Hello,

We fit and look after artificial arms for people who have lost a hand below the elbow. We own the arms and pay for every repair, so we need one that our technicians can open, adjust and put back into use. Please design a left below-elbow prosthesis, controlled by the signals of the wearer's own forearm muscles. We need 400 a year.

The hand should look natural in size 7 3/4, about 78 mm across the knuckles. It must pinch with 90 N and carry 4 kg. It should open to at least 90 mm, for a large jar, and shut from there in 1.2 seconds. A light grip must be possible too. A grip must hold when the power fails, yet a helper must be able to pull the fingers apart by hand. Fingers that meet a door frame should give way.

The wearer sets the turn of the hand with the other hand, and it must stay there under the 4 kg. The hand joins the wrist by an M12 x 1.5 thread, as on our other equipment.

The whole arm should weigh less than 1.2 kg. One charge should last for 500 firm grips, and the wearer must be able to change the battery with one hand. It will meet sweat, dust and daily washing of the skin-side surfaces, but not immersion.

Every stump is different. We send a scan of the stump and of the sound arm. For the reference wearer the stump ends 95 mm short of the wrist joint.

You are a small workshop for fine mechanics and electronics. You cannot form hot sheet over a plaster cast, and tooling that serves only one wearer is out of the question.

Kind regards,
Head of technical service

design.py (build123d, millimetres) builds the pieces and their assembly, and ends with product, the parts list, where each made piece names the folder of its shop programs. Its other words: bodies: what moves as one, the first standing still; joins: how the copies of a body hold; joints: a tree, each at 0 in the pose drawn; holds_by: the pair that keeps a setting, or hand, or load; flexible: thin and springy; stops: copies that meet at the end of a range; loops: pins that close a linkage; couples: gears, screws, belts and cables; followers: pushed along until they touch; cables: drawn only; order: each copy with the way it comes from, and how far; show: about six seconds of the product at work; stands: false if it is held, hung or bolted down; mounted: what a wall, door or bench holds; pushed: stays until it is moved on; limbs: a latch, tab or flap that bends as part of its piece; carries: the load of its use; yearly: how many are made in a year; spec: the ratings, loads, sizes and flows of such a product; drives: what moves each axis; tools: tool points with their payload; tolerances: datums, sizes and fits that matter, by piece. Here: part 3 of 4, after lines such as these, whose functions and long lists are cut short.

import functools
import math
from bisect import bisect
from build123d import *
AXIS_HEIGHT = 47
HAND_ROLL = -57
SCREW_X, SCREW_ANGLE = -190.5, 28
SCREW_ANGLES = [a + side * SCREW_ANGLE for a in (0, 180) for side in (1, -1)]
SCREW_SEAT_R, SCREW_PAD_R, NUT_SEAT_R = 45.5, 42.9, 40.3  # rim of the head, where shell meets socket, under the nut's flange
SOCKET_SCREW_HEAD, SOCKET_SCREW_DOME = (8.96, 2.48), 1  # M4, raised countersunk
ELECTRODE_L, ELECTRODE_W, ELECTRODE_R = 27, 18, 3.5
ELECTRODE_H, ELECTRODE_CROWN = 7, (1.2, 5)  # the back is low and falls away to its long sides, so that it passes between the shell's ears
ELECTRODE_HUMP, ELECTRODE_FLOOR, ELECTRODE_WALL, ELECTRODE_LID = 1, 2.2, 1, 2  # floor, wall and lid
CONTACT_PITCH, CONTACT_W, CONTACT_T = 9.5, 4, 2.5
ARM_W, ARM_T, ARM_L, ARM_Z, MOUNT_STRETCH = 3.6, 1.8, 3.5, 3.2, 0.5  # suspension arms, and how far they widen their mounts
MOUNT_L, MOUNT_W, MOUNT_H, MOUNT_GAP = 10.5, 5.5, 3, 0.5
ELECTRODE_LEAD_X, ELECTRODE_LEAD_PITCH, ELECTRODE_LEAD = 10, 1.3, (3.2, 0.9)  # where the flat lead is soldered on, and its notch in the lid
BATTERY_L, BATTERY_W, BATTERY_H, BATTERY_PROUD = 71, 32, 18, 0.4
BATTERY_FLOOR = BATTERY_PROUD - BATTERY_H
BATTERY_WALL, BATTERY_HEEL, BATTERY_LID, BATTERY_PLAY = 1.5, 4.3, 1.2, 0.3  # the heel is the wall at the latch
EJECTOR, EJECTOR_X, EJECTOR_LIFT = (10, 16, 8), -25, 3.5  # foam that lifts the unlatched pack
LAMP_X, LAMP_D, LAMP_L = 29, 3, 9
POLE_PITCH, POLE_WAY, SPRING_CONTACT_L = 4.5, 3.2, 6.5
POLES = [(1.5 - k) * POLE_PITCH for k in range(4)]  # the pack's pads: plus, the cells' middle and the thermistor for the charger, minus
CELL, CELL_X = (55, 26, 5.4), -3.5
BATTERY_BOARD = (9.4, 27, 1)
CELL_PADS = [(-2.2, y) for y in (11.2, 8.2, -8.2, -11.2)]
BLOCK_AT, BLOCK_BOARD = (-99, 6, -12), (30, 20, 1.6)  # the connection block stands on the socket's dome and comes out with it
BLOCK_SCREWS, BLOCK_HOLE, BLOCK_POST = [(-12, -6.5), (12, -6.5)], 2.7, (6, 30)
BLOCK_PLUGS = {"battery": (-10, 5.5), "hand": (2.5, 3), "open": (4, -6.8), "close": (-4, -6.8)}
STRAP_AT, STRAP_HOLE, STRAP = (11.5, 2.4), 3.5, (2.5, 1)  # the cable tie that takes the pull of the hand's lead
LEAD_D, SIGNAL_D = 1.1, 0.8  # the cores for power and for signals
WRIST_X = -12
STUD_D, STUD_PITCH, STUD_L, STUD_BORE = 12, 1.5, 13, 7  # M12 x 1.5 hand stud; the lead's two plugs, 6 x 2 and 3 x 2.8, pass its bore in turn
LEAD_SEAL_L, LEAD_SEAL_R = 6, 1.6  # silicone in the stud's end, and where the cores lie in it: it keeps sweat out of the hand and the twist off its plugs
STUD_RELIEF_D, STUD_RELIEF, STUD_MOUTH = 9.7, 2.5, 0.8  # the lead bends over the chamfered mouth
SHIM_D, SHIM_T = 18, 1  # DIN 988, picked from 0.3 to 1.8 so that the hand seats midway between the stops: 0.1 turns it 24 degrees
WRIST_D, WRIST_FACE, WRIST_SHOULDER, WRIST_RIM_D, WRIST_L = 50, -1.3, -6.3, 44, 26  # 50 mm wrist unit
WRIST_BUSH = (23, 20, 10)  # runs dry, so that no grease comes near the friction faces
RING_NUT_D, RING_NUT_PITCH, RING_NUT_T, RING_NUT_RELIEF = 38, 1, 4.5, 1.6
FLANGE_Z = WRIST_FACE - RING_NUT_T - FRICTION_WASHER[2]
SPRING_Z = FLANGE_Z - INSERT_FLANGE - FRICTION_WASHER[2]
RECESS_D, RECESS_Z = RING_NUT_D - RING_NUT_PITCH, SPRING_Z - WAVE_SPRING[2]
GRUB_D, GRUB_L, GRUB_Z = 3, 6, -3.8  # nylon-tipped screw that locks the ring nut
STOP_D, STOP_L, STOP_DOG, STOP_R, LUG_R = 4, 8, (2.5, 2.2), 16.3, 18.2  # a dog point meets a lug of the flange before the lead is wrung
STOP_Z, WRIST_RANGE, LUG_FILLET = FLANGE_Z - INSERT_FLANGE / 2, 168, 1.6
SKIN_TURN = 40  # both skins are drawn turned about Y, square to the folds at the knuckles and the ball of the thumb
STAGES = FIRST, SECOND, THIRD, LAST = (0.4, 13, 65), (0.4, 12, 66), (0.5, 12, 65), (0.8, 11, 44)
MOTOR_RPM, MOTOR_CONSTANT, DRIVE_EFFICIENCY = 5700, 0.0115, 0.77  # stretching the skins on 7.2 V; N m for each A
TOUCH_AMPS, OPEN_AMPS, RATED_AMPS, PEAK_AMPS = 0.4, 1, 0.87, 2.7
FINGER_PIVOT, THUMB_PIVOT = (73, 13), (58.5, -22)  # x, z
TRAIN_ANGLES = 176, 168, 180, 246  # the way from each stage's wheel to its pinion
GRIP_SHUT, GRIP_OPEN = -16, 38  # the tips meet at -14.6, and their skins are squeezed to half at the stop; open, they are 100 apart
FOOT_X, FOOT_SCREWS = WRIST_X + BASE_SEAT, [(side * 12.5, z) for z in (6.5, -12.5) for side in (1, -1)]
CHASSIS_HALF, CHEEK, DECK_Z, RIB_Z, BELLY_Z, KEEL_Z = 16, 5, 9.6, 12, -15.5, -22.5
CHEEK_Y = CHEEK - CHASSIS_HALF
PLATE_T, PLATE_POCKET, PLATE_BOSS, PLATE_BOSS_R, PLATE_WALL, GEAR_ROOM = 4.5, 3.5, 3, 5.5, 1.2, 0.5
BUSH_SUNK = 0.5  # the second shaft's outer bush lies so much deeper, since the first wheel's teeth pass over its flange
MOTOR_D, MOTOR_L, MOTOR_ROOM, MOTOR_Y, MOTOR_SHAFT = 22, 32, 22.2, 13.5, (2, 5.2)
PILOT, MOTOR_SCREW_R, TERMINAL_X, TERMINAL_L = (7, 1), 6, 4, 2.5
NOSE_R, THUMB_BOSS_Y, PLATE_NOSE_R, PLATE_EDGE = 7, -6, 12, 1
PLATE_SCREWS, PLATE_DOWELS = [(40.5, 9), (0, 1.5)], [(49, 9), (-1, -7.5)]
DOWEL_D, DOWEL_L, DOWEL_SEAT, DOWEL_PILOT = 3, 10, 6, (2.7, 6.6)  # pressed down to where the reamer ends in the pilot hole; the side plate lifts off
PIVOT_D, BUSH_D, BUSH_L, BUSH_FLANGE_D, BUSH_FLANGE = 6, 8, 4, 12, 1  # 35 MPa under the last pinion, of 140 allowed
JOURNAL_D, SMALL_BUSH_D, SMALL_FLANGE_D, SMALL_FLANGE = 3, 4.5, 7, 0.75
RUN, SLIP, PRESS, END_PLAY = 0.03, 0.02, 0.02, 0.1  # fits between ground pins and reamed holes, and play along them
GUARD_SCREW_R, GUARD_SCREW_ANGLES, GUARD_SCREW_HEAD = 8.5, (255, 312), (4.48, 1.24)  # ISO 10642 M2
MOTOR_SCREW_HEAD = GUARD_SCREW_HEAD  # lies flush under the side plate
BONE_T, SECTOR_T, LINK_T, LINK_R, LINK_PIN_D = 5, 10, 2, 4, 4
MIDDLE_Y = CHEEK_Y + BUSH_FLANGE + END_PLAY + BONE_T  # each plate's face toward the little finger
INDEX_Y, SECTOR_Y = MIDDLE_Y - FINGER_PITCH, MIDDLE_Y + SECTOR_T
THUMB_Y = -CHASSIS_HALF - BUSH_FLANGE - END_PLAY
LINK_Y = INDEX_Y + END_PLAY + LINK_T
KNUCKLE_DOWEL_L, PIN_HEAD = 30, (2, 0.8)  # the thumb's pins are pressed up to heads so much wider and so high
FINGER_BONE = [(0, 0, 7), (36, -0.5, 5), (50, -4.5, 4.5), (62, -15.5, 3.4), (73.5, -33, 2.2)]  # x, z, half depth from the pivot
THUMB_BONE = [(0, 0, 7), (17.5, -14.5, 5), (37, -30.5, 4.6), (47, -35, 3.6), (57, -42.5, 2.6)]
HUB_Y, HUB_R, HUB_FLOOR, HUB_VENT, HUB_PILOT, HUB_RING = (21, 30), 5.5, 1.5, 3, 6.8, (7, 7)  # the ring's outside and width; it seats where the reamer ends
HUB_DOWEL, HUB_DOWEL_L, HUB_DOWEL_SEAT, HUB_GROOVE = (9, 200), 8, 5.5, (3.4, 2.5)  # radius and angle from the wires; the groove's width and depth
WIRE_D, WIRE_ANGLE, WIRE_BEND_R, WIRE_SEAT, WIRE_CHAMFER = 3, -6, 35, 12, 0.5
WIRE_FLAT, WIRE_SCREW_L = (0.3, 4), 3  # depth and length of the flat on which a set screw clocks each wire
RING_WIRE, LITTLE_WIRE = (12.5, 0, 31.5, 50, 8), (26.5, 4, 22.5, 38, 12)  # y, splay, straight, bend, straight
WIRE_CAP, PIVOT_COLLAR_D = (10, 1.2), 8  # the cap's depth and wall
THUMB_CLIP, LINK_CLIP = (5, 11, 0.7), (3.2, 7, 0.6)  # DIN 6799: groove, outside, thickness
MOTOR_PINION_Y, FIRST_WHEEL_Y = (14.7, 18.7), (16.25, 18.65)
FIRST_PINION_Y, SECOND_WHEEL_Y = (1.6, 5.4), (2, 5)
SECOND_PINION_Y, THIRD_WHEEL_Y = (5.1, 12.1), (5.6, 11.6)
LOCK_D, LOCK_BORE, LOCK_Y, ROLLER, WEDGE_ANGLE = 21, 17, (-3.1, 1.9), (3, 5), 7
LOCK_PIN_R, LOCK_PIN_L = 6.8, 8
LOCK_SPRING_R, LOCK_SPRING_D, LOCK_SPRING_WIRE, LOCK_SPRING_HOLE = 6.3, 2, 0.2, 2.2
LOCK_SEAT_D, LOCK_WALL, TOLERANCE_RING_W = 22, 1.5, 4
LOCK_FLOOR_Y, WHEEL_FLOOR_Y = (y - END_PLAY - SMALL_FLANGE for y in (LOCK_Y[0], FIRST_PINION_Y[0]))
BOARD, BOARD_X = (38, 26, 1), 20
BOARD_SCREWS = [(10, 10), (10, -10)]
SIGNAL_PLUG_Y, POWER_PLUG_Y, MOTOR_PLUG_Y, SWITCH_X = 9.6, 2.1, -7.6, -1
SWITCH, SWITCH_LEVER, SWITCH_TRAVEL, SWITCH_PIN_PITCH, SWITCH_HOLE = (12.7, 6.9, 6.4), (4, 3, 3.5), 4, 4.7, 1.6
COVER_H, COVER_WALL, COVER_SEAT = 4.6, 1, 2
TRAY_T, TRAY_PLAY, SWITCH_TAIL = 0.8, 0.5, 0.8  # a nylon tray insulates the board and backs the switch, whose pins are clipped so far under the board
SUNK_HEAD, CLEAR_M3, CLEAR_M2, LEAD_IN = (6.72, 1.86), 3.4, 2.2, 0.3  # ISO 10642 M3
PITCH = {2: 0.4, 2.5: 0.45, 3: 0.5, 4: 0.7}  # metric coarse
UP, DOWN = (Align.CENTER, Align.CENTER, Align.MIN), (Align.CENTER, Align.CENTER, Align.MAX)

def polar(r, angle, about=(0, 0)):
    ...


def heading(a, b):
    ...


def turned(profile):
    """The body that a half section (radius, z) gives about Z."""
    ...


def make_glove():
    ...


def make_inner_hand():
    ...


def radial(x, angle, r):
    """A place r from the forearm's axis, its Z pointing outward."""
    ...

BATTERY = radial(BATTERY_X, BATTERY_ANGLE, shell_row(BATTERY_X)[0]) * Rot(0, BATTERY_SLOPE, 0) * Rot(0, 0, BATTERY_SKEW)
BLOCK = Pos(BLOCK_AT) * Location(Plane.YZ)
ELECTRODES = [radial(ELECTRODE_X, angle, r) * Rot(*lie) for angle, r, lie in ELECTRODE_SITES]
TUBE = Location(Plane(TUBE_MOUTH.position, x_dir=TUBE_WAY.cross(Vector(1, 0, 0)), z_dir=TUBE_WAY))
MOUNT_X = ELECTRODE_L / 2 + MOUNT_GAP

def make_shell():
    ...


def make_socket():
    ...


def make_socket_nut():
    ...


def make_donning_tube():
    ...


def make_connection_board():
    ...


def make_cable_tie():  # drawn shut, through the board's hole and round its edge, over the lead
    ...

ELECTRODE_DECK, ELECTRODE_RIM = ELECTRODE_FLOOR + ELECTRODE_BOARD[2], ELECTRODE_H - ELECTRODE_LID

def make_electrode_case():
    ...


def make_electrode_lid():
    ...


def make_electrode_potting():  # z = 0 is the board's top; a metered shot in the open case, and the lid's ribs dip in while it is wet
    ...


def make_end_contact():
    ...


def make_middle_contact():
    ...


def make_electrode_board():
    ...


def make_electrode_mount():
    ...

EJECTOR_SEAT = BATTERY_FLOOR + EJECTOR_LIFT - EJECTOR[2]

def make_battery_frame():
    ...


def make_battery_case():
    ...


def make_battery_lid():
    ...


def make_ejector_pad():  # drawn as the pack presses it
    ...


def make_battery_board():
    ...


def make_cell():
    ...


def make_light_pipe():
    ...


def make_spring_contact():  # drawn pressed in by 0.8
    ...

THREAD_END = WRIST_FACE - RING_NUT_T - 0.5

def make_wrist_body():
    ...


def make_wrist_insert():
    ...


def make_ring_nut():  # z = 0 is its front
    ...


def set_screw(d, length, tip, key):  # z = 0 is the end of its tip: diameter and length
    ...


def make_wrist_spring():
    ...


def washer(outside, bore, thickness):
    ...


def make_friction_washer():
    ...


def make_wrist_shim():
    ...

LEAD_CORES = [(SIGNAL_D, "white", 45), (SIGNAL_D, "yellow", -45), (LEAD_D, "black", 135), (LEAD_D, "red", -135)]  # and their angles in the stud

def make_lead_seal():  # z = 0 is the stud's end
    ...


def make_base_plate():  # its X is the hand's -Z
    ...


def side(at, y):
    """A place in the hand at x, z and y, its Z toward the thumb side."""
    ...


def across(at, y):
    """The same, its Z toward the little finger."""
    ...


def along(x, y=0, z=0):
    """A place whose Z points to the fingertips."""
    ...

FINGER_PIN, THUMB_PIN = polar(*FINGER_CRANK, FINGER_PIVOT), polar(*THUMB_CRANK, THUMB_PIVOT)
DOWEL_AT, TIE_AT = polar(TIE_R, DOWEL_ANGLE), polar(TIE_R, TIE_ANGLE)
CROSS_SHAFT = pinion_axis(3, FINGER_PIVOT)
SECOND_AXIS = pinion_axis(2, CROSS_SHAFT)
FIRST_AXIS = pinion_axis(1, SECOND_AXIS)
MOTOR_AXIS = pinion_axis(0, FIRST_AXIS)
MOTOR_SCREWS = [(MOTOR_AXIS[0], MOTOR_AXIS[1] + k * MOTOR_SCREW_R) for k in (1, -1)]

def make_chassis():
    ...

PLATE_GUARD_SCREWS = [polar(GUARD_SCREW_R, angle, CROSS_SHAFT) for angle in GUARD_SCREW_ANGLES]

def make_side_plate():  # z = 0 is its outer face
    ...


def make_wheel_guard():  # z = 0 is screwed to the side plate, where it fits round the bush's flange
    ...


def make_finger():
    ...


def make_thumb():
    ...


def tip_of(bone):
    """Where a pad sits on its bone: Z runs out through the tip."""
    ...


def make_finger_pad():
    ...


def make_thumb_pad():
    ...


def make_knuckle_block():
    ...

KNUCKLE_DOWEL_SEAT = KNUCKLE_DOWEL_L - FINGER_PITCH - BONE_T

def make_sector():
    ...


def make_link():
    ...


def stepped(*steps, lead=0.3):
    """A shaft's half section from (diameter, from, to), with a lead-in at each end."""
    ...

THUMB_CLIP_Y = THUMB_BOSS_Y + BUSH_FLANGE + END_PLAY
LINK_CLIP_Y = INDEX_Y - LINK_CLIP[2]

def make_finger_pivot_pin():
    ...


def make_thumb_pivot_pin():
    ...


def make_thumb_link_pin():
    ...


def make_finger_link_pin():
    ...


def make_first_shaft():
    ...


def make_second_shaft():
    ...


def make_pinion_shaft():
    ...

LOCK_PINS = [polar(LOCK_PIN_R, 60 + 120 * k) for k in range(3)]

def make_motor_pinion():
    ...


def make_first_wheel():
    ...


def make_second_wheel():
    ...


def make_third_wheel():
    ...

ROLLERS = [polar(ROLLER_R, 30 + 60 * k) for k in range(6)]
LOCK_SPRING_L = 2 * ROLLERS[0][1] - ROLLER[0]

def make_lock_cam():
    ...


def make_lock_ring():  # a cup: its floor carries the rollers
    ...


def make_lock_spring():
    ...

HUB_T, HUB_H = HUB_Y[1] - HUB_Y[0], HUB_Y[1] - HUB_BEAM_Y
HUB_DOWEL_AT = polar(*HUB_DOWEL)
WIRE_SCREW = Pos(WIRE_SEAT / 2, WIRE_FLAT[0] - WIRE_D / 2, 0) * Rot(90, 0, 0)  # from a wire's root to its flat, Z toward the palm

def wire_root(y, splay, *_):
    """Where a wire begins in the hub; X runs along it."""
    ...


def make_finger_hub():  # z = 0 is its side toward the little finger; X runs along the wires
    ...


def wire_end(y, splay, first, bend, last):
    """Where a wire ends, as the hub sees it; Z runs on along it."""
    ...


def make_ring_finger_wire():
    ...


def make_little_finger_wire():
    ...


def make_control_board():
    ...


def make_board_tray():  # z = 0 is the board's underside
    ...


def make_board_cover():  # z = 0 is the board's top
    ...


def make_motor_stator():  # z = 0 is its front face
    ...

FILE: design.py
def make_motor_rotor():
    r, end = MOTOR_SHAFT[0] / 2, MOTOR_SHAFT[1]
    with BuildPart() as rotor:
        add(turned([(0, end), (r - 0.2, end), (r, end - 0.2), (r, 6 - MOTOR_L), (8.2, 6 - MOTOR_L), (8.2, -3), (9.2, -3), (9.2, 4.5 - MOTOR_L), (1.5, 4.5 - MOTOR_L),
                    (1.5, 2.1 - MOTOR_L), (0, 2.1 - MOTOR_L)]))  # shaft, bell winding and commutator
    return rotor.part


def flanged_bush(bore, outside, flange_d, flange):  # sold oversize and drawn as pressed in; z = 0 is the underside of its flange
    r, end = outside / 2, flange - BUSH_L
    with BuildPart() as bush:
        add(turned([(bore / 2, end), (r - 0.3, end), (r, end + 0.5), (r, 0), (flange_d / 2, 0), (flange_d / 2, flange), (bore / 2 + 0.2, flange), (bore / 2, flange - 0.2)]))
    return bush.part


def tolerance_ring(outside, width, bore):
    with BuildPart() as ring:
        add(washer(outside, bore, width))
        Box(outside, 1, width, align=(Align.MIN, Align.CENTER, Align.MIN), mode=Mode.SUBTRACT)
    return ring.part


def make_wire_cap():  # z = 0 is the wire's end
    depth, wall = WIRE_CAP
    with BuildPart() as cap:
        Cylinder(WIRE_D / 2 + wall, depth, align=DOWN)
        Sphere(WIRE_D / 2 + wall, arc_size1=0, align=None)
        Cylinder(WIRE_D / 2 - 0.1, depth, align=DOWN, mode=Mode.SUBTRACT)
    return cap.part


def e_clip(groove, outside, thickness):
    with BuildPart() as clip:
        with BuildSketch():
            Circle(outside / 2)
            Circle(groove / 2, mode=Mode.SUBTRACT)
            Polygon((0, -0.42 * groove), (0.3 * groove, -0.42 * groove), (outside, -0.9 * groove), (outside, 0.9 * groove), (0.3 * groove, 0.42 * groove), (0, 0.42 * groove),
                    align=None, mode=Mode.SUBTRACT)
        extrude(amount=thickness)
    return clip.part


def dowel(d, length):
    with BuildPart() as pin:
        add(turned(stepped((d, 0, length))))
    return pin.part


def screw(d, length, head, key, kind, dome=0):
    """A "pan" or "countersunk" screw, raised by dome; head: diameter and height; key: across its recess."""
    r, (wide, high) = d / 2, head
    top, neck = (dome, -high) if kind == "countersunk" else (high, 0)
    with BuildPart() as bolt:
        with BuildSketch(Plane.XZ):
            with BuildLine():
                Polyline((0, top), (0, -length), (0.8 * r, -length), (r, 0.2 * r - length), (r, neck), (wide / 2, 0))
                if kind == "pan":
                    edge = Line((wide / 2, 0), (wide / 2, 0.2 * high))
                    RadiusArc(edge @ 1, (0.65 * key, top), -0.55 * wide)
                    Line((0.65 * key, top), (0, top))
                elif dome:
                    TangentArc((0, top), (wide / 2, 0), tangent=(1, 0))
                else:
                    Line((wide / 2, 0), (0, 0))
            make_face()
        revolve(axis=Axis.Z)
        with BuildSketch(Plane.XY.offset(top)):
            if kind == "pan":
                Rectangle(key, 0.45)
                Rectangle(0.45, key)
            else:
                RegularPolygon(key / 2, 6, major_radius=False)
        extrude(amount=-0.6 * (high + dome), mode=Mode.SUBTRACT)
    return bolt.part


def make_switch_body():
    with BuildPart() as body:
        Box(*SWITCH, align=UP)
        with Locations((0, 0, SWITCH[2])):
            Box(SWITCH_LEVER[0] + SWITCH_TRAVEL + 0.2, SWITCH_LEVER[1] + 0.2, 2, mode=Mode.SUBTRACT)
        with GridLocations(SWITCH_PIN_PITCH, 0, 3, 1):
            Box(1.2, 0.4, BOARD[2] + SWITCH_TAIL, align=DOWN)
    return body.part


def make_switch_lever():
    with BuildPart() as lever:
        with Locations((-SWITCH_TRAVEL / 2, 0, SWITCH[2] - 0.95)):
            Box(*SWITCH_LEVER[:2], SWITCH_LEVER[2] + 0.95, align=UP)
    return lever.part


# ================================================================ the arm
ARM = Pos(0, 0, AXIS_HEIGHT)
HAND = ARM * Rot(HAND_ROLL, 0, 0)
SKIN = HAND * Rot(0, -SKIN_TURN, 0)
PACK = ARM * BATTERY
SENSORS = [ARM * at for at in ELECTRODES]
WRIST = HAND * along(WRIST_X)
DRIVE = HAND * across(MOTOR_AXIS, MOTOR_Y)
CONTROL = HAND * Pos(BOARD_X, 0, RIB_Z + BOARD[2])
AXES = MOTOR_AXIS, FIRST_AXIS, SECOND_AXIS, CROSS_SHAFT
# Each wheel points a tooth at its pinion, and that a gap back; the sector has a tooth on +X.
WHEELS = [HAND * across(at, 0) * Rot(0, 0, -angle) for at, angle in zip(AXES[1:], TRAIN_ANGLES)]
PINIONS = [HAND * across(at, 0) * Rot(0, 0, 180 + 180 / stage[1] - angle * (1 + (stage == LAST) * LAST[2] / LAST[1])) for at, angle, stage in zip(AXES, TRAIN_ANGLES, STAGES)]
LOCK = WHEELS[1]
KNUCKLE = HAND * across(FINGER_PIVOT, 0)
HUB = HAND * side(FINGER_PIVOT, HUB_Y[1]) * Rot(0, 0, WIRE_ANGLE)
WIRES = [HUB * wire_root(*wire) for wire in (RING_WIRE, LITTLE_WIRE)]
TIPS = [*(HAND * side(FINGER_PIVOT, y) * tip_of(FINGER_BONE) for y in (INDEX_Y, MIDDLE_Y)), HAND * side(THUMB_PIVOT, THUMB_Y) * tip_of(THUMB_BONE)]
PACK_DECK = BATTERY_FLOOR + BATTERY_LID

if __name__ == "__main__":
    nut, socket_screw = make_socket_nut(), screw(4, 6, SOCKET_SCREW_HEAD, 2.5, "countersunk", SOCKET_SCREW_DOME)
    electrode_case, electrode_lid, electrode_board, mount = make_electrode_case(), make_electrode_lid(), make_electrode_board(), make_electrode_mount()
    end_contact, middle_contact, spring_contact, cell = make_end_contact(), make_middle_contact(), make_spring_contact(), make_cell()
    block_screw, board_screw = screw(2.2, 6.5, (4.2, 1.83), 2.2, "pan"), screw(2, 8, (4, 1.6), 2.2, "pan")
    foot_screw, plate_screw, tie_screw = (screw(3, length, SUNK_HEAD, 2, "countersunk") for length in (12, 10, 30))
    motor_screw, short_dowel, lock_pin, roller = screw(2, 6, MOTOR_SCREW_HEAD, 1.3, "countersunk"), dowel(DOWEL_D, DOWEL_L), dowel(DOWEL_D + PRESS, LOCK_PIN_L), dowel(*ROLLER)
    bush, small_bush = flanged_bush(PIVOT_D, BUSH_D, BUSH_FLANGE_D, BUSH_FLANGE), flanged_bush(JOURNAL_D, SMALL_BUSH_D, SMALL_FLANGE_D, SMALL_FLANGE)
    finger, finger_pad, wire_cap, lock_spring = make_finger(), make_finger_pad(), make_wire_cap(), make_lock_spring()
    friction_washer, potting = make_friction_washer(), make_electrode_potting()
    guard_screw, wire_screw = screw(2, 8, GUARD_SCREW_HEAD, 1.3, "countersunk"), set_screw(3, WIRE_SCREW_L, (2, 0.3), 1.5)
    assembly = Compound(children=[
        ARM * make_socket(),  # Socket-1
        ARM * make_shell(),  # Shell-1
        *[ARM * radial(SCREW_X, a, NUT_SEAT_R) * nut for a in SCREW_ANGLES],  # Socket nut
        *[ARM * radial(SCREW_X, a, SCREW_SEAT_R) * socket_screw for a in SCREW_ANGLES],  # Socket screw
        ARM * TUBE * make_donning_tube(),  # Donning tube-1
        *[at * electrode_case for at in SENSORS],  # Electrode case
        *[at * Pos(0, 0, ELECTRODE_FLOOR) * electrode_board for at in SENSORS],  # Electrode board
        *[at * Pos(x, 0, ELECTRODE_FLOOR - CONTACT_T) * end_contact for at in SENSORS for x in (-CONTACT_PITCH, CONTACT_PITCH)],  # End contact
        *[at * Pos(0, 0, ELECTRODE_FLOOR - CONTACT_T) * middle_contact for at in SENSORS],  # Middle contact
        *[at * Pos(0, 0, ELECTRODE_DECK) * potting for at in SENSORS],  # Electrode potting
        *[at * Pos(0, 0, ELECTRODE_RIM) * electrode_lid for at in SENSORS],  # Electrode lid
        *[at * Pos(k * MOUNT_X, 0, ARM_Z) * Rot(0, k * 90, 0) * mount for at in SENSORS for k in (-1, 1)],  # Electrode mount
        ARM * BLOCK * make_connection_board(),  # Connection board-1
        *[ARM * BLOCK * Pos(*at, BLOCK_BOARD[2]) * block_screw for at in BLOCK_SCREWS],  # Block screw
        ARM * BLOCK * Pos(*STRAP_AT) * make_cable_tie(),  # Cable tie-1
        PACK * make_battery_frame(),  # Battery frame-1
        *[PACK * Pos(LAMP_X, k * POLES[0], PACK_DECK) * spring_contact for k in (-1, 1)],  # Spring contact
        PACK * Pos(EJECTOR_X, 0, EJECTOR_SEAT) * make_ejector_pad(),  # Ejector pad-1
        PACK * make_battery_case(),  # Battery case-1
        PACK * Pos(0, 0, BATTERY_FLOOR) * make_battery_lid(),  # Battery lid-1
        PACK * Pos(LAMP_X, 0, PACK_DECK) * make_battery_board(),  # Battery board-1
        *[PACK * Pos(CELL_X, 0, PACK_DECK + k * CELL[2]) * cell for k in range(2)],  # Cell
        PACK * Pos(LAMP_X, 0, BATTERY_PROUD) * make_light_pipe(),  # Light pipe-1
        WRIST * make_wrist_body(),  # Wrist body-1
        WRIST * Pos(0, 0, -WRIST_L) * washer(*WRIST_BUSH),  # Wrist bush-1
        WRIST * Pos(0, 0, RECESS_Z) * make_wrist_spring(),  # Wrist spring-1
        *[WRIST * Pos(0, 0, z) * friction_washer for z in (SPRING_Z, FLANGE_Z)],  # Friction washer
        WRIST * make_wrist_insert(),  # Wrist insert-1
        WRIST * Pos(0, 0, WRIST_FACE) * make_ring_nut(),  # Ring nut-1
        WRIST * Pos(RING_NUT_D / 2, 0, GRUB_Z) * Rot(0, 90, 0) * set_screw(GRUB_D, GRUB_L, (1.6, 0.8), 1.5),  # Lock screw-1
        WRIST * Pos(-STOP_R, 0, STOP_Z) * Rot(0, -90, 0) * set_screw(STOP_D, STOP_L, STOP_DOG, 2),  # Stop screw-1
        WRIST * Pos(0, 0, -SHIM_T) * make_wrist_shim(),  # Wrist shim-1
        WRIST * make_base_plate(),  # Base plate-1
        WRIST * Pos(0, 0, -STUD_L) * make_lead_seal(),  # Lead seal-1
        HAND * make_chassis(),  # Chassis-1
        *[HAND * Pos(WRIST_X, y, z) * Rot(0, -90, 0) * foot_screw for y, z in FOOT_SCREWS],  # Foot screw
        HAND * side((0, 0), CHASSIS_HALF + PLATE_T) * make_side_plate(),  # Side plate-1
        *[HAND * across(at, CHASSIS_HALF - DOWEL_SEAT) * short_dowel for at in PLATE_DOWELS],  # Plate dowel
        *[HAND * across(at, CHASSIS_HALF + PLATE_T) * plate_screw for at in PLATE_SCREWS],  # Plate screw
        HAND * across(FINGER_PIVOT, CHEEK_Y) * bush,  # Bush-1
        HAND * side(FINGER_PIVOT, CHASSIS_HALF) * bush,  # Bush-2
        HAND * side(THUMB_PIVOT, -CHASSIS_HALF) * bush,  # Bush-3
        HAND * across(THUMB_PIVOT, THUMB_BOSS_Y) * bush,  # Bush-4
        HAND * across(CROSS_SHAFT, CHEEK_Y) * bush,  # Bush-5
        HAND * side(CROSS_SHAFT, CHASSIS_HALF) * bush,  # Bush-6
        *[HAND * across(at, y) * small_bush for at, y in ((FIRST_AXIS, WHEEL_FLOOR_Y), (SECOND_AXIS, LOCK_FLOOR_Y))],  # Small bush
        *[HAND * side(at, CHASSIS_HALF + PLATE_POCKET + sunk_by) * small_bush for at, sunk_by in ((FIRST_AXIS, 0), (SECOND_AXIS, BUSH_SUNK))],  # Small bush
        HAND * side(CROSS_SHAFT, CHASSIS_HALF) * make_wheel_guard(),  # Wheel guard-1
        *[HAND * across(at, CHASSIS_HALF + PLATE_T) * guard_screw for at in PLATE_GUARD_SCREWS],  # Guard screw
        DRIVE * make_motor_stator(),  # Motor stator-1
        DRIVE * make_motor_rotor(),  # Motor rotor-1
        *[HAND * across(at, CHASSIS_HALF) * motor_screw for at in MOTOR_SCREWS],  # Motor screw
        PINIONS[0] * Pos(0, 0, MOTOR_PINION_Y[0]) * make_motor_pinion(),  # Motor pinion-1
        WHEELS[0] * Pos(0, 0, FIRST_WHEEL_Y[0]) * make_first_wheel(),  # First wheel-1
        PINIONS[1] * make_first_shaft(),  # First shaft-1
        WHEELS[1] * Pos(0, 0, SECOND_WHEEL_Y[0]) * make_second_wheel(),  # Second wheel-1
        *[LOCK * Pos(*at, SECOND_WHEEL_Y[1] - LOCK_PIN_L) * lock_pin for at in LOCK_PINS],  # Lock pin
        *[LOCK * Pos(*at, LOCK_Y[0] - END_PLAY / 2) * roller for at in ROLLERS],  # Lock roller
        *[LOCK * Rot(0, 0, 120 * k) * Pos(LOCK_SPRING_R, LOCK_SPRING_L / 2, sum(LOCK_Y) / 2) * Rot(90, 0, 0) * lock_spring for k in range(3)],  # Lock spring
        LOCK * Pos(0, 0, LOCK_Y[0]) * make_lock_cam(),  # Lock cam-1
        LOCK * Pos(0, 0, LOCK_FLOOR_Y) * make_lock_ring(),  # Lock ring-1
        LOCK * Pos(0, 0, LOCK_FLOOR_Y) * tolerance_ring(LOCK_SEAT_D, TOLERANCE_RING_W, LOCK_D),  # Tolerance ring-1
        PINIONS[2] * make_second_shaft(),  # Second shaft-1
        WHEELS[2] * Pos(0, 0, THIRD_WHEEL_Y[0]) * make_third_wheel(),  # Third wheel-1
        PINIONS[3] * make_pinion_shaft(),  # Pinion shaft-1
        KNUCKLE * make_finger_pivot_pin(),  # Finger pivot pin-1
        HAND * side(FINGER_PIVOT, SECTOR_Y) * make_sector(),  # Sector-1
        *[HAND * side(FINGER_PIVOT, y) * finger for y in (INDEX_Y, MIDDLE_Y)],  # Finger
        *[at * finger_pad for at in TIPS[:2]],  # Finger pad
        HAND * side(FINGER_PIVOT, MIDDLE_Y - BONE_T) * make_knuckle_block(),  # Knuckle block-1
        HAND * side(FINGER_PIVOT, MIDDLE_Y + KNUCKLE_DOWEL_SEAT) * Pos(*DOWEL_AT) * dowel(LINK_PIN_D, KNUCKLE_DOWEL_L),  # Knuckle dowel-1
        HAND * side(FINGER_PIVOT, INDEX_Y - BONE_T) * Pos(*TIE_AT) * tie_screw,  # Tie screw-1
        HUB * make_finger_hub(),  # Finger hub-1
        HUB * Pos(0, 0, HUB_T - HUB_RING[1]) * tolerance_ring(HUB_RING[0] + RUN, HUB_RING[1], PIVOT_D - 2 * RUN),  # Hub ring-1
        HUB * Pos(*HUB_DOWEL_AT, HUB_T - HUB_DOWEL_SEAT) * dowel(DOWEL_D, HUB_DOWEL_L),  # Hub dowel-1
        WIRES[0] * make_ring_finger_wire(),  # Ring finger wire-1
        WIRES[1] * make_little_finger_wire(),  # Little finger wire-1
        *[at * WIRE_SCREW * wire_screw for at in WIRES],  # Wire screw
        *[HUB * wire_end(*wire) * wire_cap for wire in (RING_WIRE, LITTLE_WIRE)],  # Wire cap
        HAND * across(FINGER_PIN, 0) * make_finger_link_pin(),  # Finger link pin-1
        HAND * side(FINGER_PIN, LINK_Y) * Rot(0, 0, heading(FINGER_PIN, THUMB_PIN)) * make_link(),  # Link-1
        HAND * side(THUMB_PIVOT, THUMB_Y) * make_thumb(),  # Thumb-1
        TIPS[2] * make_thumb_pad(),  # Thumb pad-1
        HAND * across(THUMB_PIVOT, 0) * make_thumb_pivot_pin(),  # Thumb pivot pin-1
        HAND * across(THUMB_PIVOT, THUMB_CLIP_Y) * Rot(0, 0, -90) * e_clip(*THUMB_CLIP),  # Thumb clip-1
        HAND * across(THUMB_PIN, 0) * make_thumb_link_pin(),  # Thumb link pin-1
        HAND * across(THUMB_PIN, LINK_CLIP_Y) * e_clip(*LINK_CLIP),  # Link clip-1
        CONTROL * Pos(0, 0, -BOARD[2]) * make_board_tray(),  # Board tray-1
        CONTROL * Pos(0, 0, -BOARD[2]) * make_control_board(),  # Control board-1
        CONTROL * Pos(SWITCH_X, 0, 0) * make_switch_body(),  # Switch body-1
        CONTROL * Pos(SWITCH_X, 0, 0) * make_switch_lever(),  # Switch lever-1
        CONTROL * make_board_cover(),  # Board cover-1
        *[CONTROL * Pos(*at, COVER_SEAT) * board_screw for at in BOARD_SCREWS],  # Board screw
        SKIN * make_inner_hand(),  # Inner hand-1
        SKIN * make_glove(),  # Glove-1
    ])


def spot(place, x=0, y=0, z=0):
    return list((place * Pos(x, y, z)).position)


def way(place, x=0, y=0, z=0):
    return list((place * Pos(x, y, z)).position - place.position)


def copies(name, count):
    return [f"{name}-{k + 1}" for k in range(count)]


def made(name, material, finish, **more):
    return {name: {"folder": name.lower().replace(" ", "_"), "material": material, "finish": finish, **more}}


def put(*names, via=None, travel=40, **more):
    return {"put": list(names), **({"from": via, "travel": travel} if via else {}), **more}


def past(body, place, point, direction):
    return [body, spot(place, *point), way(place, *direction)]


def on_block(plug, pin, sense):
    """A core at one of the block's upright plugs."""
    x, y = BLOCK_PLUGS[plug]
    return past("forearm", ARM * BLOCK, (x + pin, y, BLOCK_BOARD[2] + PLUG_HEIGHTS[plug]), (0, 0, sense))


def coiled(r, start, end, angle, turns):
    """A lead's spare length, wound in the hollow of the forearm from x = start to end."""
    count, rise = round(8 * abs(turns)), (end - start) / (2 * math.pi * r * abs(turns))
    angles = [angle + 360 * turns * k / count for k in range(count + 1)]
    return [past("forearm", ARM, (start + (end - start) * k / count, *polar(r, a, COIL_AXIS)), (rise, *polar(1, a + math.copysign(90, turns)))) for k, a in enumerate(angles)]


def through_wrist(k, d, angle):
    """A core of the hand's lead from the wrist's rear to its plug; k is its place across the lead."""
    y, z = polar(LEAD_SEAL_R, angle)
    plug_y = SIGNAL_PLUG_Y + k - 1 if d == SIGNAL_D else POWER_PLUG_Y + 1.5 * (k + 1)
    return [*(past("hand", HAND, (WRIST_X - back, y, z), (1, 0, 0)) for back in (WRIST_L, STUD_L, STUD_L - LEAD_SEAL_L, 0)), past("hand", HAND, (FOOT_X - 1.5, 2 + 1.5 * k, 7), (0, 0, 1)),
            past("hand", HAND, (FOOT_X, (2 + 1.5 * k + plug_y) / 2, RIB_Z + 0.5), (1, 0.3, 1)), past("hand", CONTROL, (-BOARD[0] / 2, plug_y, 1), (1, 0, 0))]


def cable(d, colour, *through):
    return {"d": d, "finish": f"{colour} rubber", "through": list(through)}


def thread(male, d, pitch, start, end):
    return {"male": male, "d": d, "pitch": pitch, "from": list(start), "to": list(end)}


def ground_seat(d, z, band):
    """A bore or a shaft's seat about the piece's Z, held to a close band."""
    return {"features": [{"at": [0, 0, z], "d": d, "size": band, "ra": 0.4}]}


def pinned(face, z, zone):
    """The places of the pivot's and the knuckle dowel's holes, from the face on which the piece seats."""
    return {"datums": [[PIVOT_D, 0, face], [0, 0, z]], "features": [{"at": [*at, z], "position": zone} for at in ((0, 0), DOWEL_AT)]}


def hinge(name, on, moves, at, axis, **more):
    return {"name": name, "type": "hinge", "on": on, "moves": moves, "at": at, "axis": axis, **more}


def folds(skin, finger_from, thumb_from):
    """A skin's fingers and thumb, which bend about the pins of the bones in them; the folds lie so far beyond the pins."""
    knuckle, ball = ((Rot(0, SKIN_TURN, 0) * Pos(x, 0, z)).position for x, z in (FINGER_PIVOT, THUMB_PIVOT))
    fold = knuckle.X + finger_from
    return [{"name": f"{skin.lower()} fingers", "of": f"{skin}-1", "box": [[fold, -60, -140], [200, 60, 60]], "at": spot(KNUCKLE), "axis": THUMB_SIDE, "range": [GRIP_SHUT, GRIP_OPEN]},
            {"name": f"{skin.lower()} thumb", "of": f"{skin}-1", "box": [[0, -60, -160], [fold, 5, ball.Z - thumb_from]], "at": spot(HAND * across(THUMB_PIVOT, 0)), "axis": FAR_SIDE, "range": THUMB_RANGE}]


FORWARD, BACK, FAR_SIDE, THUMB_SIDE, DORSAL, PALMAR = (way(HAND, *v) for v in ((1, 0, 0), (-1, 0, 0), (0, 1, 0), (0, -1, 0), (0, 0, 1), (0, 0, -1)))
RATIOS = [wheel / pinion for _, pinion, wheel in STAGES]
GRIP_RATIO = math.prod(RATIOS)
TRAIN = "rotor", "first shaft", "second shaft", "cross shaft", "grip"
MESHES = [["Motor pinion-1", "First wheel-1"], ["First shaft-1", "Second wheel-1"], ["Second shaft-1", "Third wheel-1"], ["Pinion shaft-1", "Sector-1"]]
THUMB_RANGE = [-18.5, 29.5]
TERMINAL_Y = MOTOR_Y - MOTOR_L - TERMINAL_L / 2
PLUG_HEIGHTS = {"battery": 7, "open": 4.3, "close": 4.3}
SENSOR_WAYS = {"open": [(-156, -117, 37.3), (-132, -132, 34.2), (-112, -155, 28), (-98, -162, 27)],  # x, angle, radius, taped to the socket
               "close": [(-156, 115, 34), (-132, 150, 29), (-112, 175, 27), (-98, 182, 26)]}
# Both leads are long enough for the socket to lie 200 mm out, with its block clear of the ears; the hand's coil also takes the wrist's twist
COIL_AXIS, SOCKET_OUT = (4, -5), 200
BATTERY_COIL, HAND_COIL = (9, -48, -84, 90, -5.25), (14, -86, -47, 0, -3.5)  # radius, from x, to x, angle, turns
LEAD_WAY = [(BLOCK_PLUGS["hand"][0] + 3.5, BLOCK_PLUGS["hand"][1], 1.5, 1), (STRAP_AT[0], STRAP_AT[1] + 3.8, LEAD_D, LEAD_D / 2)]  # plug and tie: x, y, pitch, height
THROUGH_MOUTH = [[-48, 0, 0], [0, 0, 110]]
MOTOR = "coreless DC motor 22 x 32 with ball bearings, 9 V winding of 2.1 ohm and 11.5 mN m/A, run on 7.2 V: 5950 rpm, held to 2.7 A by the controller"
SLIDE_SWITCH = "slide switch SPDT 5 A, 12.7 x 6.9, 4 mm travel, lever 3.5"
SHORT_DOWEL = {"bought": "hardened dowel pin 3 m6 x 10, steel, ISO 8734", "material": "steel", "finish": "steel", "grams": 0.55}
GEAR_STEEL = "case-hardening steel 16MnCr5"
CASE_TONE, ELECTRODE_TONE = "#ee9a62 plastic", "#b98a62 plastic"

product = {
    "name": "Myoelectric forearm prosthesis, left",
    "yearly": 400,
    "pieces": {
        **made("Socket", "PA12", "#c9b68e plastic"),
        **made("Shell", "PA12", "#eb9f7a paint"),
        **made("Socket nut", "stainless steel 303", "stainless steel"),
        **made("Donning tube", "PVC", "#e8b09a plastic"),
        **made("Electrode case", "PA12", ELECTRODE_TONE),
        **made("Electrode lid", "PA12", ELECTRODE_TONE),
        **made("Electrode board", "FR4", "green"),
        **made("End contact", "titanium grade 2", "dark grey titanium"),
        **made("Middle contact", "titanium grade 2", "dark grey titanium"),
        **made("Electrode mount", "rubber EPDM", "#c9a47c rubber"),
        **made("Connection board", "FR4", "green"),
        **made("Battery frame", "PA12", CASE_TONE),
        **made("Battery case", "PA12", CASE_TONE),
        **made("Battery lid", "PA12", CASE_TONE),
        **made("Battery board", "FR4", "green"),
        **made("Wrist body", "aluminium 6061-T6", "aluminium", threads=[
            thread(False, RING_NUT_D, RING_NUT_PITCH, (0, 0, WRIST_FACE), (0, 0, THREAD_END)),
            thread(False, STOP_D, PITCH[STOP_D], (-WRIST_RIM_D / 2, 0, STOP_Z), (-RECESS_D / 2, 0, STOP_Z)),
            thread(False, GRUB_D, PITCH[GRUB_D], (WRIST_D / 2, 0, GRUB_Z), (RING_NUT_D / 2, 0, GRUB_Z))]),
        **made("Ring nut", "brass C360", "brass", threads=[thread(True, RING_NUT_D, RING_NUT_PITCH, (0, 0, 0), (0, 0, -RING_NUT_T))]),
        **made("Friction washer", "phenolic laminate", "#6b4326 plastic"),
        **made("Wrist insert", "stainless steel 303", "stainless steel", threads=[thread(False, STUD_D, STUD_PITCH, (0, 0, -SHIM_T), (0, 0, -STUD_L - 1))]),
        **made("Base plate", "aluminium 7075-T6", "aluminium", threads=[thread(True, STUD_D, STUD_PITCH, (0, 0, -STUD_RELIEF), (0, 0, -STUD_L))]),
        **made("Chassis", "aluminium 7075-T6", "aluminium"),
        **made("Side plate", "aluminium 7075-T6", "aluminium"),
        **made("Wheel guard", "aluminium 7075-T6", "aluminium"),
        **made("Motor pinion", GEAR_STEEL, "blackened steel"),
        **made("First wheel", "alloy steel 42CrMo4", "blackened steel"),
        **made("First shaft", GEAR_STEEL, "blackened steel"),
        **made("Second wheel", GEAR_STEEL, "blackened steel"),
        **made("Second shaft", GEAR_STEEL, "blackened steel"),

        **made("Third wheel", GEAR_STEEL, "blackened steel"),
        **made("Pinion shaft", GEAR_STEEL, "blackened steel"),
        **made("Lock cam", "bearing steel 100Cr6", "blackened steel"),
        **made("Lock ring", "bearing steel 100Cr6", "blackened steel"),
        **made("Lock spring", "stainless steel 304", "stainless steel"),
        **made("Finger pivot pin", "stainless steel 420", "stainless steel"),
        **made("Sector", GEAR_STEEL, "blackened steel"),
        **made("Finger", "aluminium 7075-T6", "aluminium"),
        **made("Finger pad", "rubber EPDM", "#e8e0d0 rubber"),
        **made("Knuckle block", "aluminium 7075-T6", "aluminium"),
        **made("Finger hub", "aluminium 7075-T6", "aluminium"),
        **made("Ring finger wire", "stainless spring steel 301", "stainless steel"),
        **made("Little finger wire", "stainless spring steel 301", "stainless steel"),
        **made("Finger link pin", "stainless steel 420", "stainless steel"),
        **made("Link", "phosphor bronze", "bronze"),
        **made("Thumb", "aluminium 7075-T6", "aluminium"),
        **made("Thumb pad", "PA12", "#e8e0d0 plastic"),
        **made("Thumb pivot pin", "stainless steel 420", "stainless steel"),
        **made("Thumb link pin", "stainless steel 420", "stainless steel"),
        **made("Control board", "FR4", "green"),
        **made("Board tray", "PA12", "black plastic"),
        **made("Board cover", "PA12", "black plastic"),
        **made("Inner hand", "silicone", "#e0a088 rubber"),
        **made("Glove", "silicone", "#dd9078 rubber"),
        "Socket screw": {"bought": "raised countersunk socket screw M4 x 6, head 9, stainless A2", "material": "stainless steel", "finish": "stainless steel", "grams": 1,
                         "threads": [thread(True, 4, PITCH[4], (0, 0, -SOCKET_SCREW_HEAD[1]), (0, 0, -6))]},
        "Block screw": {"bought": "TAPPING 2.2x6.5"},
        "Foot screw": {"bought": "ISO10642 M3x12"},
        "Plate screw": {"bought": "ISO10642 M3x10"},
        "Tie screw": {"bought": "ISO10642 M3x30"},
        "Motor screw": {"bought": "ISO10642 M2x6"},
        "Board screw": {"bought": "ISO7045 M2x8"},
        "Guard screw": {"bought": "ISO10642 M2x8"},
        "Wire screw": {"bought": "set screw with flat point M3 x 3, socket 1.5", "material": "steel", "finish": "blackened steel", "grams": 0.1,
                       "threads": [thread(True, 3, PITCH[3], (0, 0, 0.3), (0, 0, WIRE_SCREW_L))]},
        "Lock screw": {"bought": "set screw with nylon tip M3 x 6, socket 1.5", "material": "steel", "finish": "blackened steel", "grams": 0.2,
                       "threads": [thread(True, GRUB_D, PITCH[GRUB_D], (0, 0, 0.8), (0, 0, GRUB_L))]},
        "Stop screw": {"bought": "set screw with dog point M4 x 8, ISO 4028, socket 2", "material": "steel", "finish": "blackened steel", "grams": 0.5,
                       "threads": [thread(True, STOP_D, PITCH[STOP_D], (0, 0, STOP_DOG[1]), (0, 0, STOP_L))]},
        "Lock pin": {**SHORT_DOWEL, "bought": "hardened dowel pin 3.02 x 8, steel, oversize series", "grams": 0.45},
        "Lock roller": {"bought": "bearing roller 3 x 5, DIN 5402, hardened and ground", "material": "steel", "finish": "steel", "grams": 0.27},
        "Tolerance ring": {"bought": "tolerance ring 21 x 22 x 4, light series for overload slip, 1 N m greased", "material": "spring steel", "finish": "stainless steel", "grams": 0.3},
        "Hub ring": {"bought": "tolerance ring 6 x 7 x 7, for overload slip, 1 N m greased", "material": "spring steel", "finish": "stainless steel", "grams": 0.15},
        "Hub dowel": {**SHORT_DOWEL, "bought": "hardened dowel pin 3 m6 x 8, steel, ISO 8734", "grams": 0.45},
        "Lead seal": {"bought": "neutral-cure silicone sealant", "material": "silicone", "finish": "#d8dcd8 rubber", "grams": 0.25},
        "Wire cap": {"bought": "round vinyl end cap for 3 mm rod, 10 deep", "material": "rubber", "finish": "black rubber", "grams": 0.3},
        "Electrode potting": {"bought": "two-part polyurethane potting resin", "material": "resin", "finish": "black plastic", "grams": 0.6},
        "Plate dowel": SHORT_DOWEL,
        "Knuckle dowel": {**SHORT_DOWEL, "bought": "hardened dowel pin 4 m6 x 30, steel, ISO 8734", "grams": 3},
        "Thumb clip": {"bought": "DIN6799 5", "flexible": True},
        "Link clip": {"bought": "DIN6799 3.2", "flexible": True},
        "Wrist shim": {"bought": "shim ring DIN 988 12 x 18 x 1", "material": "steel", "finish": "steel", "grams": 1.1},
        "Wrist bush": {"bought": "wrapped composite bush 20 x 23 x 10, PTFE lined, ISO 3547", "material": "steel", "finish": "zinc steel", "grams": 7.5},
        "Wrist spring": {"bought": "crest-to-crest wave spring with shim ends 33 x 24, three turns of 0.6, stainless 17-7 PH, free length 7.2, 380 N at 4.2",
                         "material": "stainless spring steel 301", "finish": "stainless steel", "grams": 9.5},
        "Cable tie": {"bought": "releasable cable tie 2.5 x 100, nylon, 80 N", "material": "PA6", "finish": "white plastic", "grams": 0.2, "flexible": True},
        "Ejector pad": {"bought": "self-adhesive polyurethane foam pad 10 x 16 x 8, 15 kPa", "material": "foam", "finish": "black rubber", "grams": 0.2},
        "Bush": {"bought": "flanged composite bush 6 x 8 x 4, flange 12, PTFE lined", "material": "steel", "finish": "zinc steel", "grams": 1.1},
        "Small bush": {"bought": "flanged composite bush 3 x 4.5 x 4, flange 7, PTFE lined", "material": "steel", "finish": "zinc steel", "grams": 0.35},
        "Motor stator": {"bought": MOTOR, "material": "steel", "finish": "zinc steel", "grams": 52,
                         "threads": [thread(False, 2, PITCH[2], (0, k * MOTOR_SCREW_R, 0), (0, k * MOTOR_SCREW_R, -4.5)) for k in (-1, 1)]},
        "Motor rotor": {"bought": MOTOR, "material": "copper", "finish": "copper", "grams": 10},
        "Switch body": {"bought": SLIDE_SWITCH, "material": "PA6", "finish": "black plastic", "grams": 1.5},
        "Switch lever": {"bought": SLIDE_SWITCH, "material": "PA6", "finish": "black plastic", "grams": 0.3},
        "Cell": {"bought": "lithium polymer cell 3.6 V 900 mAh, 5 C, 55 x 26 x 5.4, with protection circuit (the thermistor is on the pack's board)", "material": "aluminium", "finish": "aluminium", "grams": 18},
        "Light pipe": {"bought": "light pipe 3 x 9", "material": "PC", "finish": "#d8dcd8 plastic", "grams": 0.1},
        "Spring contact": {"bought": "spring-loaded contact pin 2 x 6.5, 1.4 stroke, 1 N, 3.5 A, gilt, with solder tail", "material": "brass", "finish": "gold", "grams": 0.1},
    },
    "bodies": {
        "forearm": ["Socket-1", "Shell-1"],
        "hand": ["Wrist insert-1", "Wrist shim-1", "Base plate-1", "Lead seal-1", "Chassis-1", *copies("Foot screw", 4), "Side plate-1", *copies("Plate dowel", 2),
                 *copies("Plate screw", 2), *copies("Bush", 6), *copies("Small bush", 4), "Wheel guard-1", *copies("Guard screw", 2), "Motor stator-1", *copies("Motor screw", 2),
                 "Lock ring-1", "Tolerance ring-1", "Board tray-1", "Control board-1", "Switch body-1", "Board cover-1", *copies("Board screw", 2), "Inner hand-1", "Glove-1"],
        "fingers": ["Finger pivot pin-1", "Sector-1", *copies("Finger", 2), *copies("Finger pad", 2), "Knuckle block-1", "Knuckle dowel-1", "Tie screw-1",
                    "Finger hub-1", "Hub ring-1", "Hub dowel-1", "Ring finger wire-1", "Little finger wire-1", *copies("Wire screw", 2), *copies("Wire cap", 2), "Finger link pin-1"],
        "thumb": ["Thumb-1", "Thumb pad-1", "Thumb pivot pin-1", "Thumb clip-1", "Thumb link pin-1", "Link clip-1"],
        "link": ["Link-1"],
        "cross shaft": ["Pinion shaft-1", "Third wheel-1"],
        "second shaft": ["Second shaft-1", "Second wheel-1", "Lock cam-1", *copies("Lock pin", 3), *copies("Lock roller", 6), *copies("Lock spring", 3)],
        "first shaft": ["First shaft-1", "First wheel-1"],
        "rotor": ["Motor rotor-1", "Motor pinion-1"],
        "switch": ["Switch lever-1"],
    },
    "joins": [
        # thread-locker, of a grade that a key undoes
        ["Stop screw-1", "Wrist body-1", "glue"], ["Tie screw-1", "Sector-1", "glue"], ["Base plate-1", "Wrist insert-1", "glue"],
        *[[bolt, "Chassis-1", "glue"] for bolt in (*copies("Foot screw", 4), *copies("Plate screw", 2))],
        *[[bolt, "Motor stator-1", "glue"] for bolt in copies("Motor screw", 2)],
        *[[bolt, "Wheel guard-1", "glue"] for bolt in copies("Guard screw", 2)], *[[bolt, "Finger hub-1", "glue"] for bolt in copies("Wire screw", 2)],
        *[[f"Socket screw-{k + 1}", f"Socket nut-{k + 1}", "glue"] for k in range(4)],
        *[[nut, "Socket-1", "press"] for nut in copies("Socket nut", 4)],
        ["Donning tube-1", "Socket-1", "glue"],  # bedded in silicone: it twists out before the socket is withdrawn
        ["Wrist body-1", "Shell-1", "glue"], ["Battery frame-1", "Shell-1", "glue"], ["Ejector pad-1", "Battery frame-1", "glue"],
        ["Cable tie-1", "Connection board-1", "tie"], ["Lead seal-1", "Base plate-1", "glue"],
        *[[f"Electrode {piece}-{k}", f"Electrode case-{k}", "glue"] for piece in ("lid", "board", "potting") for k in (1, 2)],  # the resin seals all but the contacts against sweat
        *[[f"End contact-{k + 1}", f"Electrode board-{k // 2 + 1}", "glue"] for k in range(4)],  # silver-filled epoxy
        *[[f"Middle contact-{k}", f"Electrode board-{k}", "glue"] for k in (1, 2)],
        *[[mount, "Socket-1", "glue"] for mount in copies("Electrode mount", 4)],
        *[[f"Electrode mount-{k + 1}", f"Electrode case-{k // 2 + 1}", "press"] for k in range(4)],
        *[[pin, "Battery frame-1", "glue"] for pin in copies("Spring contact", 2)],
        ["Battery case-1", "Battery frame-1", "snap"], ["Battery lid-1", "Battery case-1", "glue"], ["Light pipe-1", "Battery case-1", "glue"],
        ["Battery board-1", "Battery lid-1", "glue"], ["Cell-1", "Battery lid-1", "glue"], ["Cell-2", "Cell-1", "glue"],
        ["Wrist bush-1", "Wrist body-1", "press"], ["Friction washer-2", "Ring nut-1", "glue"],
        *[[piece, "Chassis-1", "press"] for piece in ("Bush-1", "Bush-3", "Bush-4", "Bush-5", *copies("Small bush", 2), *copies("Plate dowel", 2), "Tolerance ring-1")],
        *[[piece, "Side plate-1", "press"] for piece in ("Bush-2", "Bush-6", "Small bush-3", "Small bush-4")],
        ["Motor pinion-1", "Motor rotor-1", "glue"],  # retaining compound: no press goes through the motor's bearings
        ["First wheel-1", "First shaft-1", "press"], ["Lock cam-1", "Second shaft-1", "press"], ["Third wheel-1", "Pinion shaft-1", "press"],
        *[[pin, "Second wheel-1", "press"] for pin in copies("Lock pin", 3)], ["Lock ring-1", "Tolerance ring-1", "press"],
        ["Wire cap-1", "Ring finger wire-1", "press"], ["Wire cap-2", "Little finger wire-1", "press"],
        ["Finger pivot pin-1", "Sector-1", "press"], ["Knuckle dowel-1", "Sector-1", "press"], ["Finger link pin-1", "Finger-2", "press"],
        ["Hub ring-1", "Finger hub-1", "press"], ["Hub ring-1", "Finger pivot pin-1", "press"], ["Hub dowel-1", "Finger hub-1", "press"],
        ["Ring finger wire-1", "Finger hub-1", "glue"], ["Little finger wire-1", "Finger hub-1", "glue"],  # retaining compound, under 14 MPa when the hub slips
        *[[f"Finger pad-{k}", f"Finger-{k}", "glue"] for k in (1, 2)], ["Thumb pad-1", "Thumb-1", "glue"],
        ["Thumb pivot pin-1", "Thumb-1", "press"], ["Thumb link pin-1", "Thumb-1", "press"],
        ["Thumb clip-1", "Thumb pivot pin-1", "snap"], ["Link clip-1", "Thumb link pin-1", "snap"],
        ["Switch body-1", "Control board-1", "solder"],
    ],
    "joints": [
        hinge("wrist", "forearm", "hand", spot(WRIST), FORWARD, range=[-WRIST_RANGE, WRIST_RANGE], holds_by=["Friction washer-1", "Wrist insert-1"]),
        hinge("grip", "hand", "fingers", spot(KNUCKLE), THUMB_SIDE, range=[GRIP_SHUT, GRIP_OPEN]),
        hinge("thumb", "hand", "thumb", spot(HAND * across(THUMB_PIVOT, 0)), FAR_SIDE, range=THUMB_RANGE),
        hinge("link", "fingers", "link", spot(HAND * across(FINGER_PIN, LINK_Y)), THUMB_SIDE),
        *(hinge(name, "hand", name, spot(at), THUMB_SIDE) for name, at in zip(TRAIN, PINIONS)),
        {"name": "switch", "type": "slide", "on": "hand", "moves": "switch", "at": spot(CONTROL, SWITCH_X, 0, SWITCH[2]), "axis": FORWARD, "range": [0, SWITCH_TRAVEL],
         "holds_by": ["Switch lever-1", "Switch body-1"]},
    ],
    "stops": [*({"joint": "wrist", "at": k * WRIST_RANGE, "between": ["Wrist insert-1", "Stop screw-1"]} for k in (-1, 1)),
              *({"joint": "grip", "at": end, "between": ["Knuckle block-1", "Chassis-1"]} for end in (GRIP_SHUT, GRIP_OPEN))],
    "loops": [{"between": ["link", "thumb"], "at": spot(HAND * across(THUMB_PIN, LINK_Y)), "axis": THUMB_SIDE}],
    "limbs": [*folds("Inner hand", 7, 13), *folds("Glove", 3, 15)],
    "couples": [{"follows": TRAIN[k], "drive": TRAIN[k + 1], "ratio": -RATIOS[k], "between": MESHES[k]} for k in (3, 2, 1, 0)],
    "followers": [{"joint": skin, "between": [skin, inside], "pushed": True} for skin, inside in (
        ("inner hand fingers", "Finger pad-1"), ("inner hand thumb", "Thumb pad-1"), ("glove fingers", "inner hand fingers"), ("glove thumb", "inner hand thumb"))],
    "drives": [{"joint": "grip", "by": ["Motor stator-1", "Motor rotor-1"], "rated": RATED_AMPS * MOTOR_CONSTANT * GRIP_RATIO * DRIVE_EFFICIENCY,
                "peak": PEAK_AMPS * MOTOR_CONSTANT * GRIP_RATIO * DRIVE_EFFICIENCY, "speed": 6 * MOTOR_RPM / GRIP_RATIO, "brake": True}],
    "tools": [{"on": "Finger pad-1", "at": spot(TIPS[0]), "payload_kg": 4}],
    # Rails: 7.2 V from the two cells (900 mAh), through the pack's 3 A resettable fuse, its spring contacts and the block's 4 A fuse, on wire of 0.25 mm2;
    #   3.3 V for the electrodes from the block's regulator, 0.15 mA each; 3.3 V for the controller from its own, 0.25 mA with its current amplifier,
    #   since at rest it sleeps between its samples. With the gate driver that is about 0.9 mA idle in all.
    # Motor: 0.2 A running and 2.7 A at the end of a full pinch, from the control board's pulsed H bridge by two wires on J2; at rest the bridge brakes.
    #   The fuses guard the wiring. The motor has a guard of its own, which needs no controller: it disables the gate driver while the battery's current,
    #   averaged over 33 s, is over 0.26 A, the winding's rated 1.6 W. That takes 3 s of stall, or five full pinches without a rest.
    #   The roller lock needs no current. There is no encoder: the shunt's current tells touch and stall.
    # Electrodes: one flat three-core lead each to the block, then the four-core lead through the wrist to the controller's two analogue inputs.
    #   Both are pulled down on its board, so a broken or unplugged lead gives no command.
    #   In the hand that lead ends in two plugs, power on J1 and signals on J3. All plugs are filled with silicone grease.
    # Stop: the slide switch in the back of the hand cuts bridge and controller.
    "cables": [
        *[cable(0.8, colour, past("forearm", PACK, (CELL_X + CELL[0] / 2, y, PACK_DECK + (level + 0.5) * CELL[2]), (1, 0, -0.6)),
                past("forearm", PACK, (LAMP_X + x, y, PACK_DECK + BATTERY_BOARD[2]), (1 - 0.7 * level, 0, -0.6))) for (x, y), level, colour in zip(CELL_PADS, (1, 1, 0, 0), ("red", "black") * 2)],
        *[cable(LEAD_D, colour, past("forearm", PACK, (LAMP_X, k * POLES[0], PACK_DECK - SPRING_CONTACT_L), (0, 0, -1)),
                *coiled(BATTERY_COIL[0] + LEAD_D * k / 2, *BATTERY_COIL[1:]), on_block("battery", -1.25 * k, -1))
          for k, colour in ((1, "red"), (-1, "black"))],
        *[cable(0.7, colour, past("forearm", at, (ELECTRODE_LEAD_X, -k * ELECTRODE_LEAD_PITCH, ELECTRODE_DECK), (0, 0, 1)),
                past("forearm", at, (ELECTRODE_L / 2, -k, ELECTRODE_RIM + ELECTRODE_LEAD[1] / 2), (1, 0, 0)), past("forearm", at, (MOUNT_X + MOUNT_L, -k, ELECTRODE_H - 0.8), (1, 0, 0)),
                *(past("forearm", ARM * radial(*row), (0, -k, 0), (1, 0, -0.15)) for row in rows), on_block(plug, k, -1))
          for at, (plug, rows) in zip(SENSORS, SENSOR_WAYS.items()) for k, colour in zip((-1, 0, 1), ("red", "black", "white"))],
        *[cable(d, colour, *(past("forearm", ARM * BLOCK, (x, y - pitch * k, BLOCK_BOARD[2] + z), (1, 0, 0)) for x, y, pitch, z in LEAD_WAY),
                *coiled(HAND_COIL[0], HAND_COIL[1] + 1.2 * k, HAND_COIL[2] + 1.2 * k, *HAND_COIL[3:]), *through_wrist(k, d, angle))
          for k, (d, colour, angle) in zip((1.5, 0.5, -0.5, -1.5), LEAD_CORES)],
        *[cable(LEAD_D, colour, past("hand", HAND, (MOTOR_AXIS[0] + k * TERMINAL_X, TERMINAL_Y, MOTOR_AXIS[1]), (0, 0, 1)), past("hand", HAND, (4 + k, -17.5, 11 + k), (-1, 0.3, 0.6)),
                past("hand", HAND, (-3 + k, -12.5, 14), (0, 1, 0)), past("hand", CONTROL, (-BOARD[0] / 2, MOTOR_PLUG_Y - k, 1), (1, 0, 0))) for k, colour in ((1, "red"), (-1, "black"))],
    ],
    "order": [
        {"group": "fingers", "steps": [put("Finger pivot pin-1"), put("Sector-1", via=THUMB_SIDE), put("Finger-2", via=THUMB_SIDE)]},
        {"group": "motor", "steps": [put("Motor stator-1", "Motor rotor-1"), put("Motor pinion-1", via=FAR_SIDE)]},
        {"group": "first shaft", "steps": [put("First shaft-1"), put("First wheel-1", via=FAR_SIDE)]},
        {"group": "second wheel", "steps": [put("Second wheel-1"), put(*copies("Lock pin", 3), via=THUMB_SIDE)]},
        {"group": "cam", "steps": [put("Lock cam-1"), *(put(f"Lock spring-{k + 1}", via=way(LOCK * Rot(0, 0, 120 * k), y=1), travel=12) for k in range(3))]},
        {"group": "lock", "steps": [put("Second shaft-1"), put("@second wheel", via=THUMB_SIDE), put("@cam", via=THUMB_SIDE),
                                    put(*copies("Lock roller", 6), via=THUMB_SIDE), put("Lock ring-1", via=THUMB_SIDE)]},
        {"group": "cross shaft", "steps": [put("Pinion shaft-1"), put("Third wheel-1", via=FAR_SIDE)]},
        {"group": "side plate", "steps": [put("Side plate-1"), put("Bush-2", "Bush-6", "Small bush-3", "Small bush-4", via=THUMB_SIDE), put("Wheel guard-1", via=THUMB_SIDE),
                                          put(*copies("Guard screw", 2), via=FAR_SIDE)]},
        {"group": "thumb", "steps": [put("Thumb-1"), put("Thumb pivot pin-1", via=THUMB_SIDE), put("Thumb link pin-1", via=FAR_SIDE), put("Thumb pad-1", via=way(TIPS[2], z=1))]},
        *[{"group": f"{name.lower()}", "steps": [put(f"{name}-1"), put(f"Wire cap-{k + 1}", via=way(HUB * wire_end(*wire), z=1), travel=15)]}
          for k, (name, wire) in enumerate((("Ring finger wire", RING_WIRE), ("Little finger wire", LITTLE_WIRE)))],
        {"group": "hub", "steps": [
            put("Finger hub-1"), put("Hub ring-1", "Hub dowel-1", via=THUMB_SIDE),
            *(put(wire, via=way(at, 1), travel=15) for wire, at in zip(("@ring finger wire", "@little finger wire"), WIRES)), put(*copies("Wire screw", 2), via=way(HUB, y=-1), travel=10)]},
        {"group": "controller", "steps": [put("Control board-1"), put("Switch body-1", "Switch lever-1", via=DORSAL)]},
        {"group": "hand", "steps": [
            put("Chassis-1"), put("Bush-1", "Bush-4", "Bush-5", *copies("Small bush", 2), *copies("Plate dowel", 2), "Tolerance ring-1", via=FAR_SIDE), put("Bush-3", via=THUMB_SIDE),
            put("@motor", via=THUMB_SIDE, travel=45), put(*copies("Motor screw", 2), via=FAR_SIDE), put("@lock", via=FAR_SIDE), put("@first shaft", via=FAR_SIDE),
            put("@fingers", via=FAR_SIDE, travel=60), put("@cross shaft", via=FAR_SIDE), put("@side plate", via=FAR_SIDE), put(*copies("Plate screw", 2), via=FAR_SIDE),
            put("@thumb", via=THUMB_SIDE), put("Thumb clip-1", via=PALMAR, travel=15),
            put("Knuckle dowel-1", "Finger link pin-1", via=THUMB_SIDE), put("Knuckle block-1", "Link-1", via=THUMB_SIDE), put("Link clip-1", via=BACK, travel=15),
            put("Finger-1", via=THUMB_SIDE), put("Tie screw-1", via=THUMB_SIDE),
            put("@hub", via=FAR_SIDE),
            put(*copies("Finger pad", 2), via=way(TIPS[0], z=1), travel=20),
            put("Base plate-1", via=BACK), put(*copies("Foot screw", 4), via=BACK),  # with the finished lead threaded through its stud
            put("Board tray-1", via=DORSAL), put("@controller", via=DORSAL), put("Board cover-1", via=DORSAL), put(*copies("Board screw", 2), via=DORSAL),
            put("Lead seal-1", in_place="poured"),
            put("Inner hand-1", via=FORWARD, travel=170)]},
        {"group": "ring nut", "steps": [put("Ring nut-1"), put("Friction washer-2", via=BACK)]},
        {"group": "wrist", "steps": [  # all that wears comes out at the front, with the body left in the shell
            put("Wrist body-1"), put("Wrist bush-1", via=BACK), *(put(piece, via=FORWARD) for piece in ("Wrist spring-1", "Friction washer-1", "Wrist insert-1", "@ring nut")),
            put("Stop screw-1", via=DORSAL), put("Lock screw-1", via=PALMAR)]},
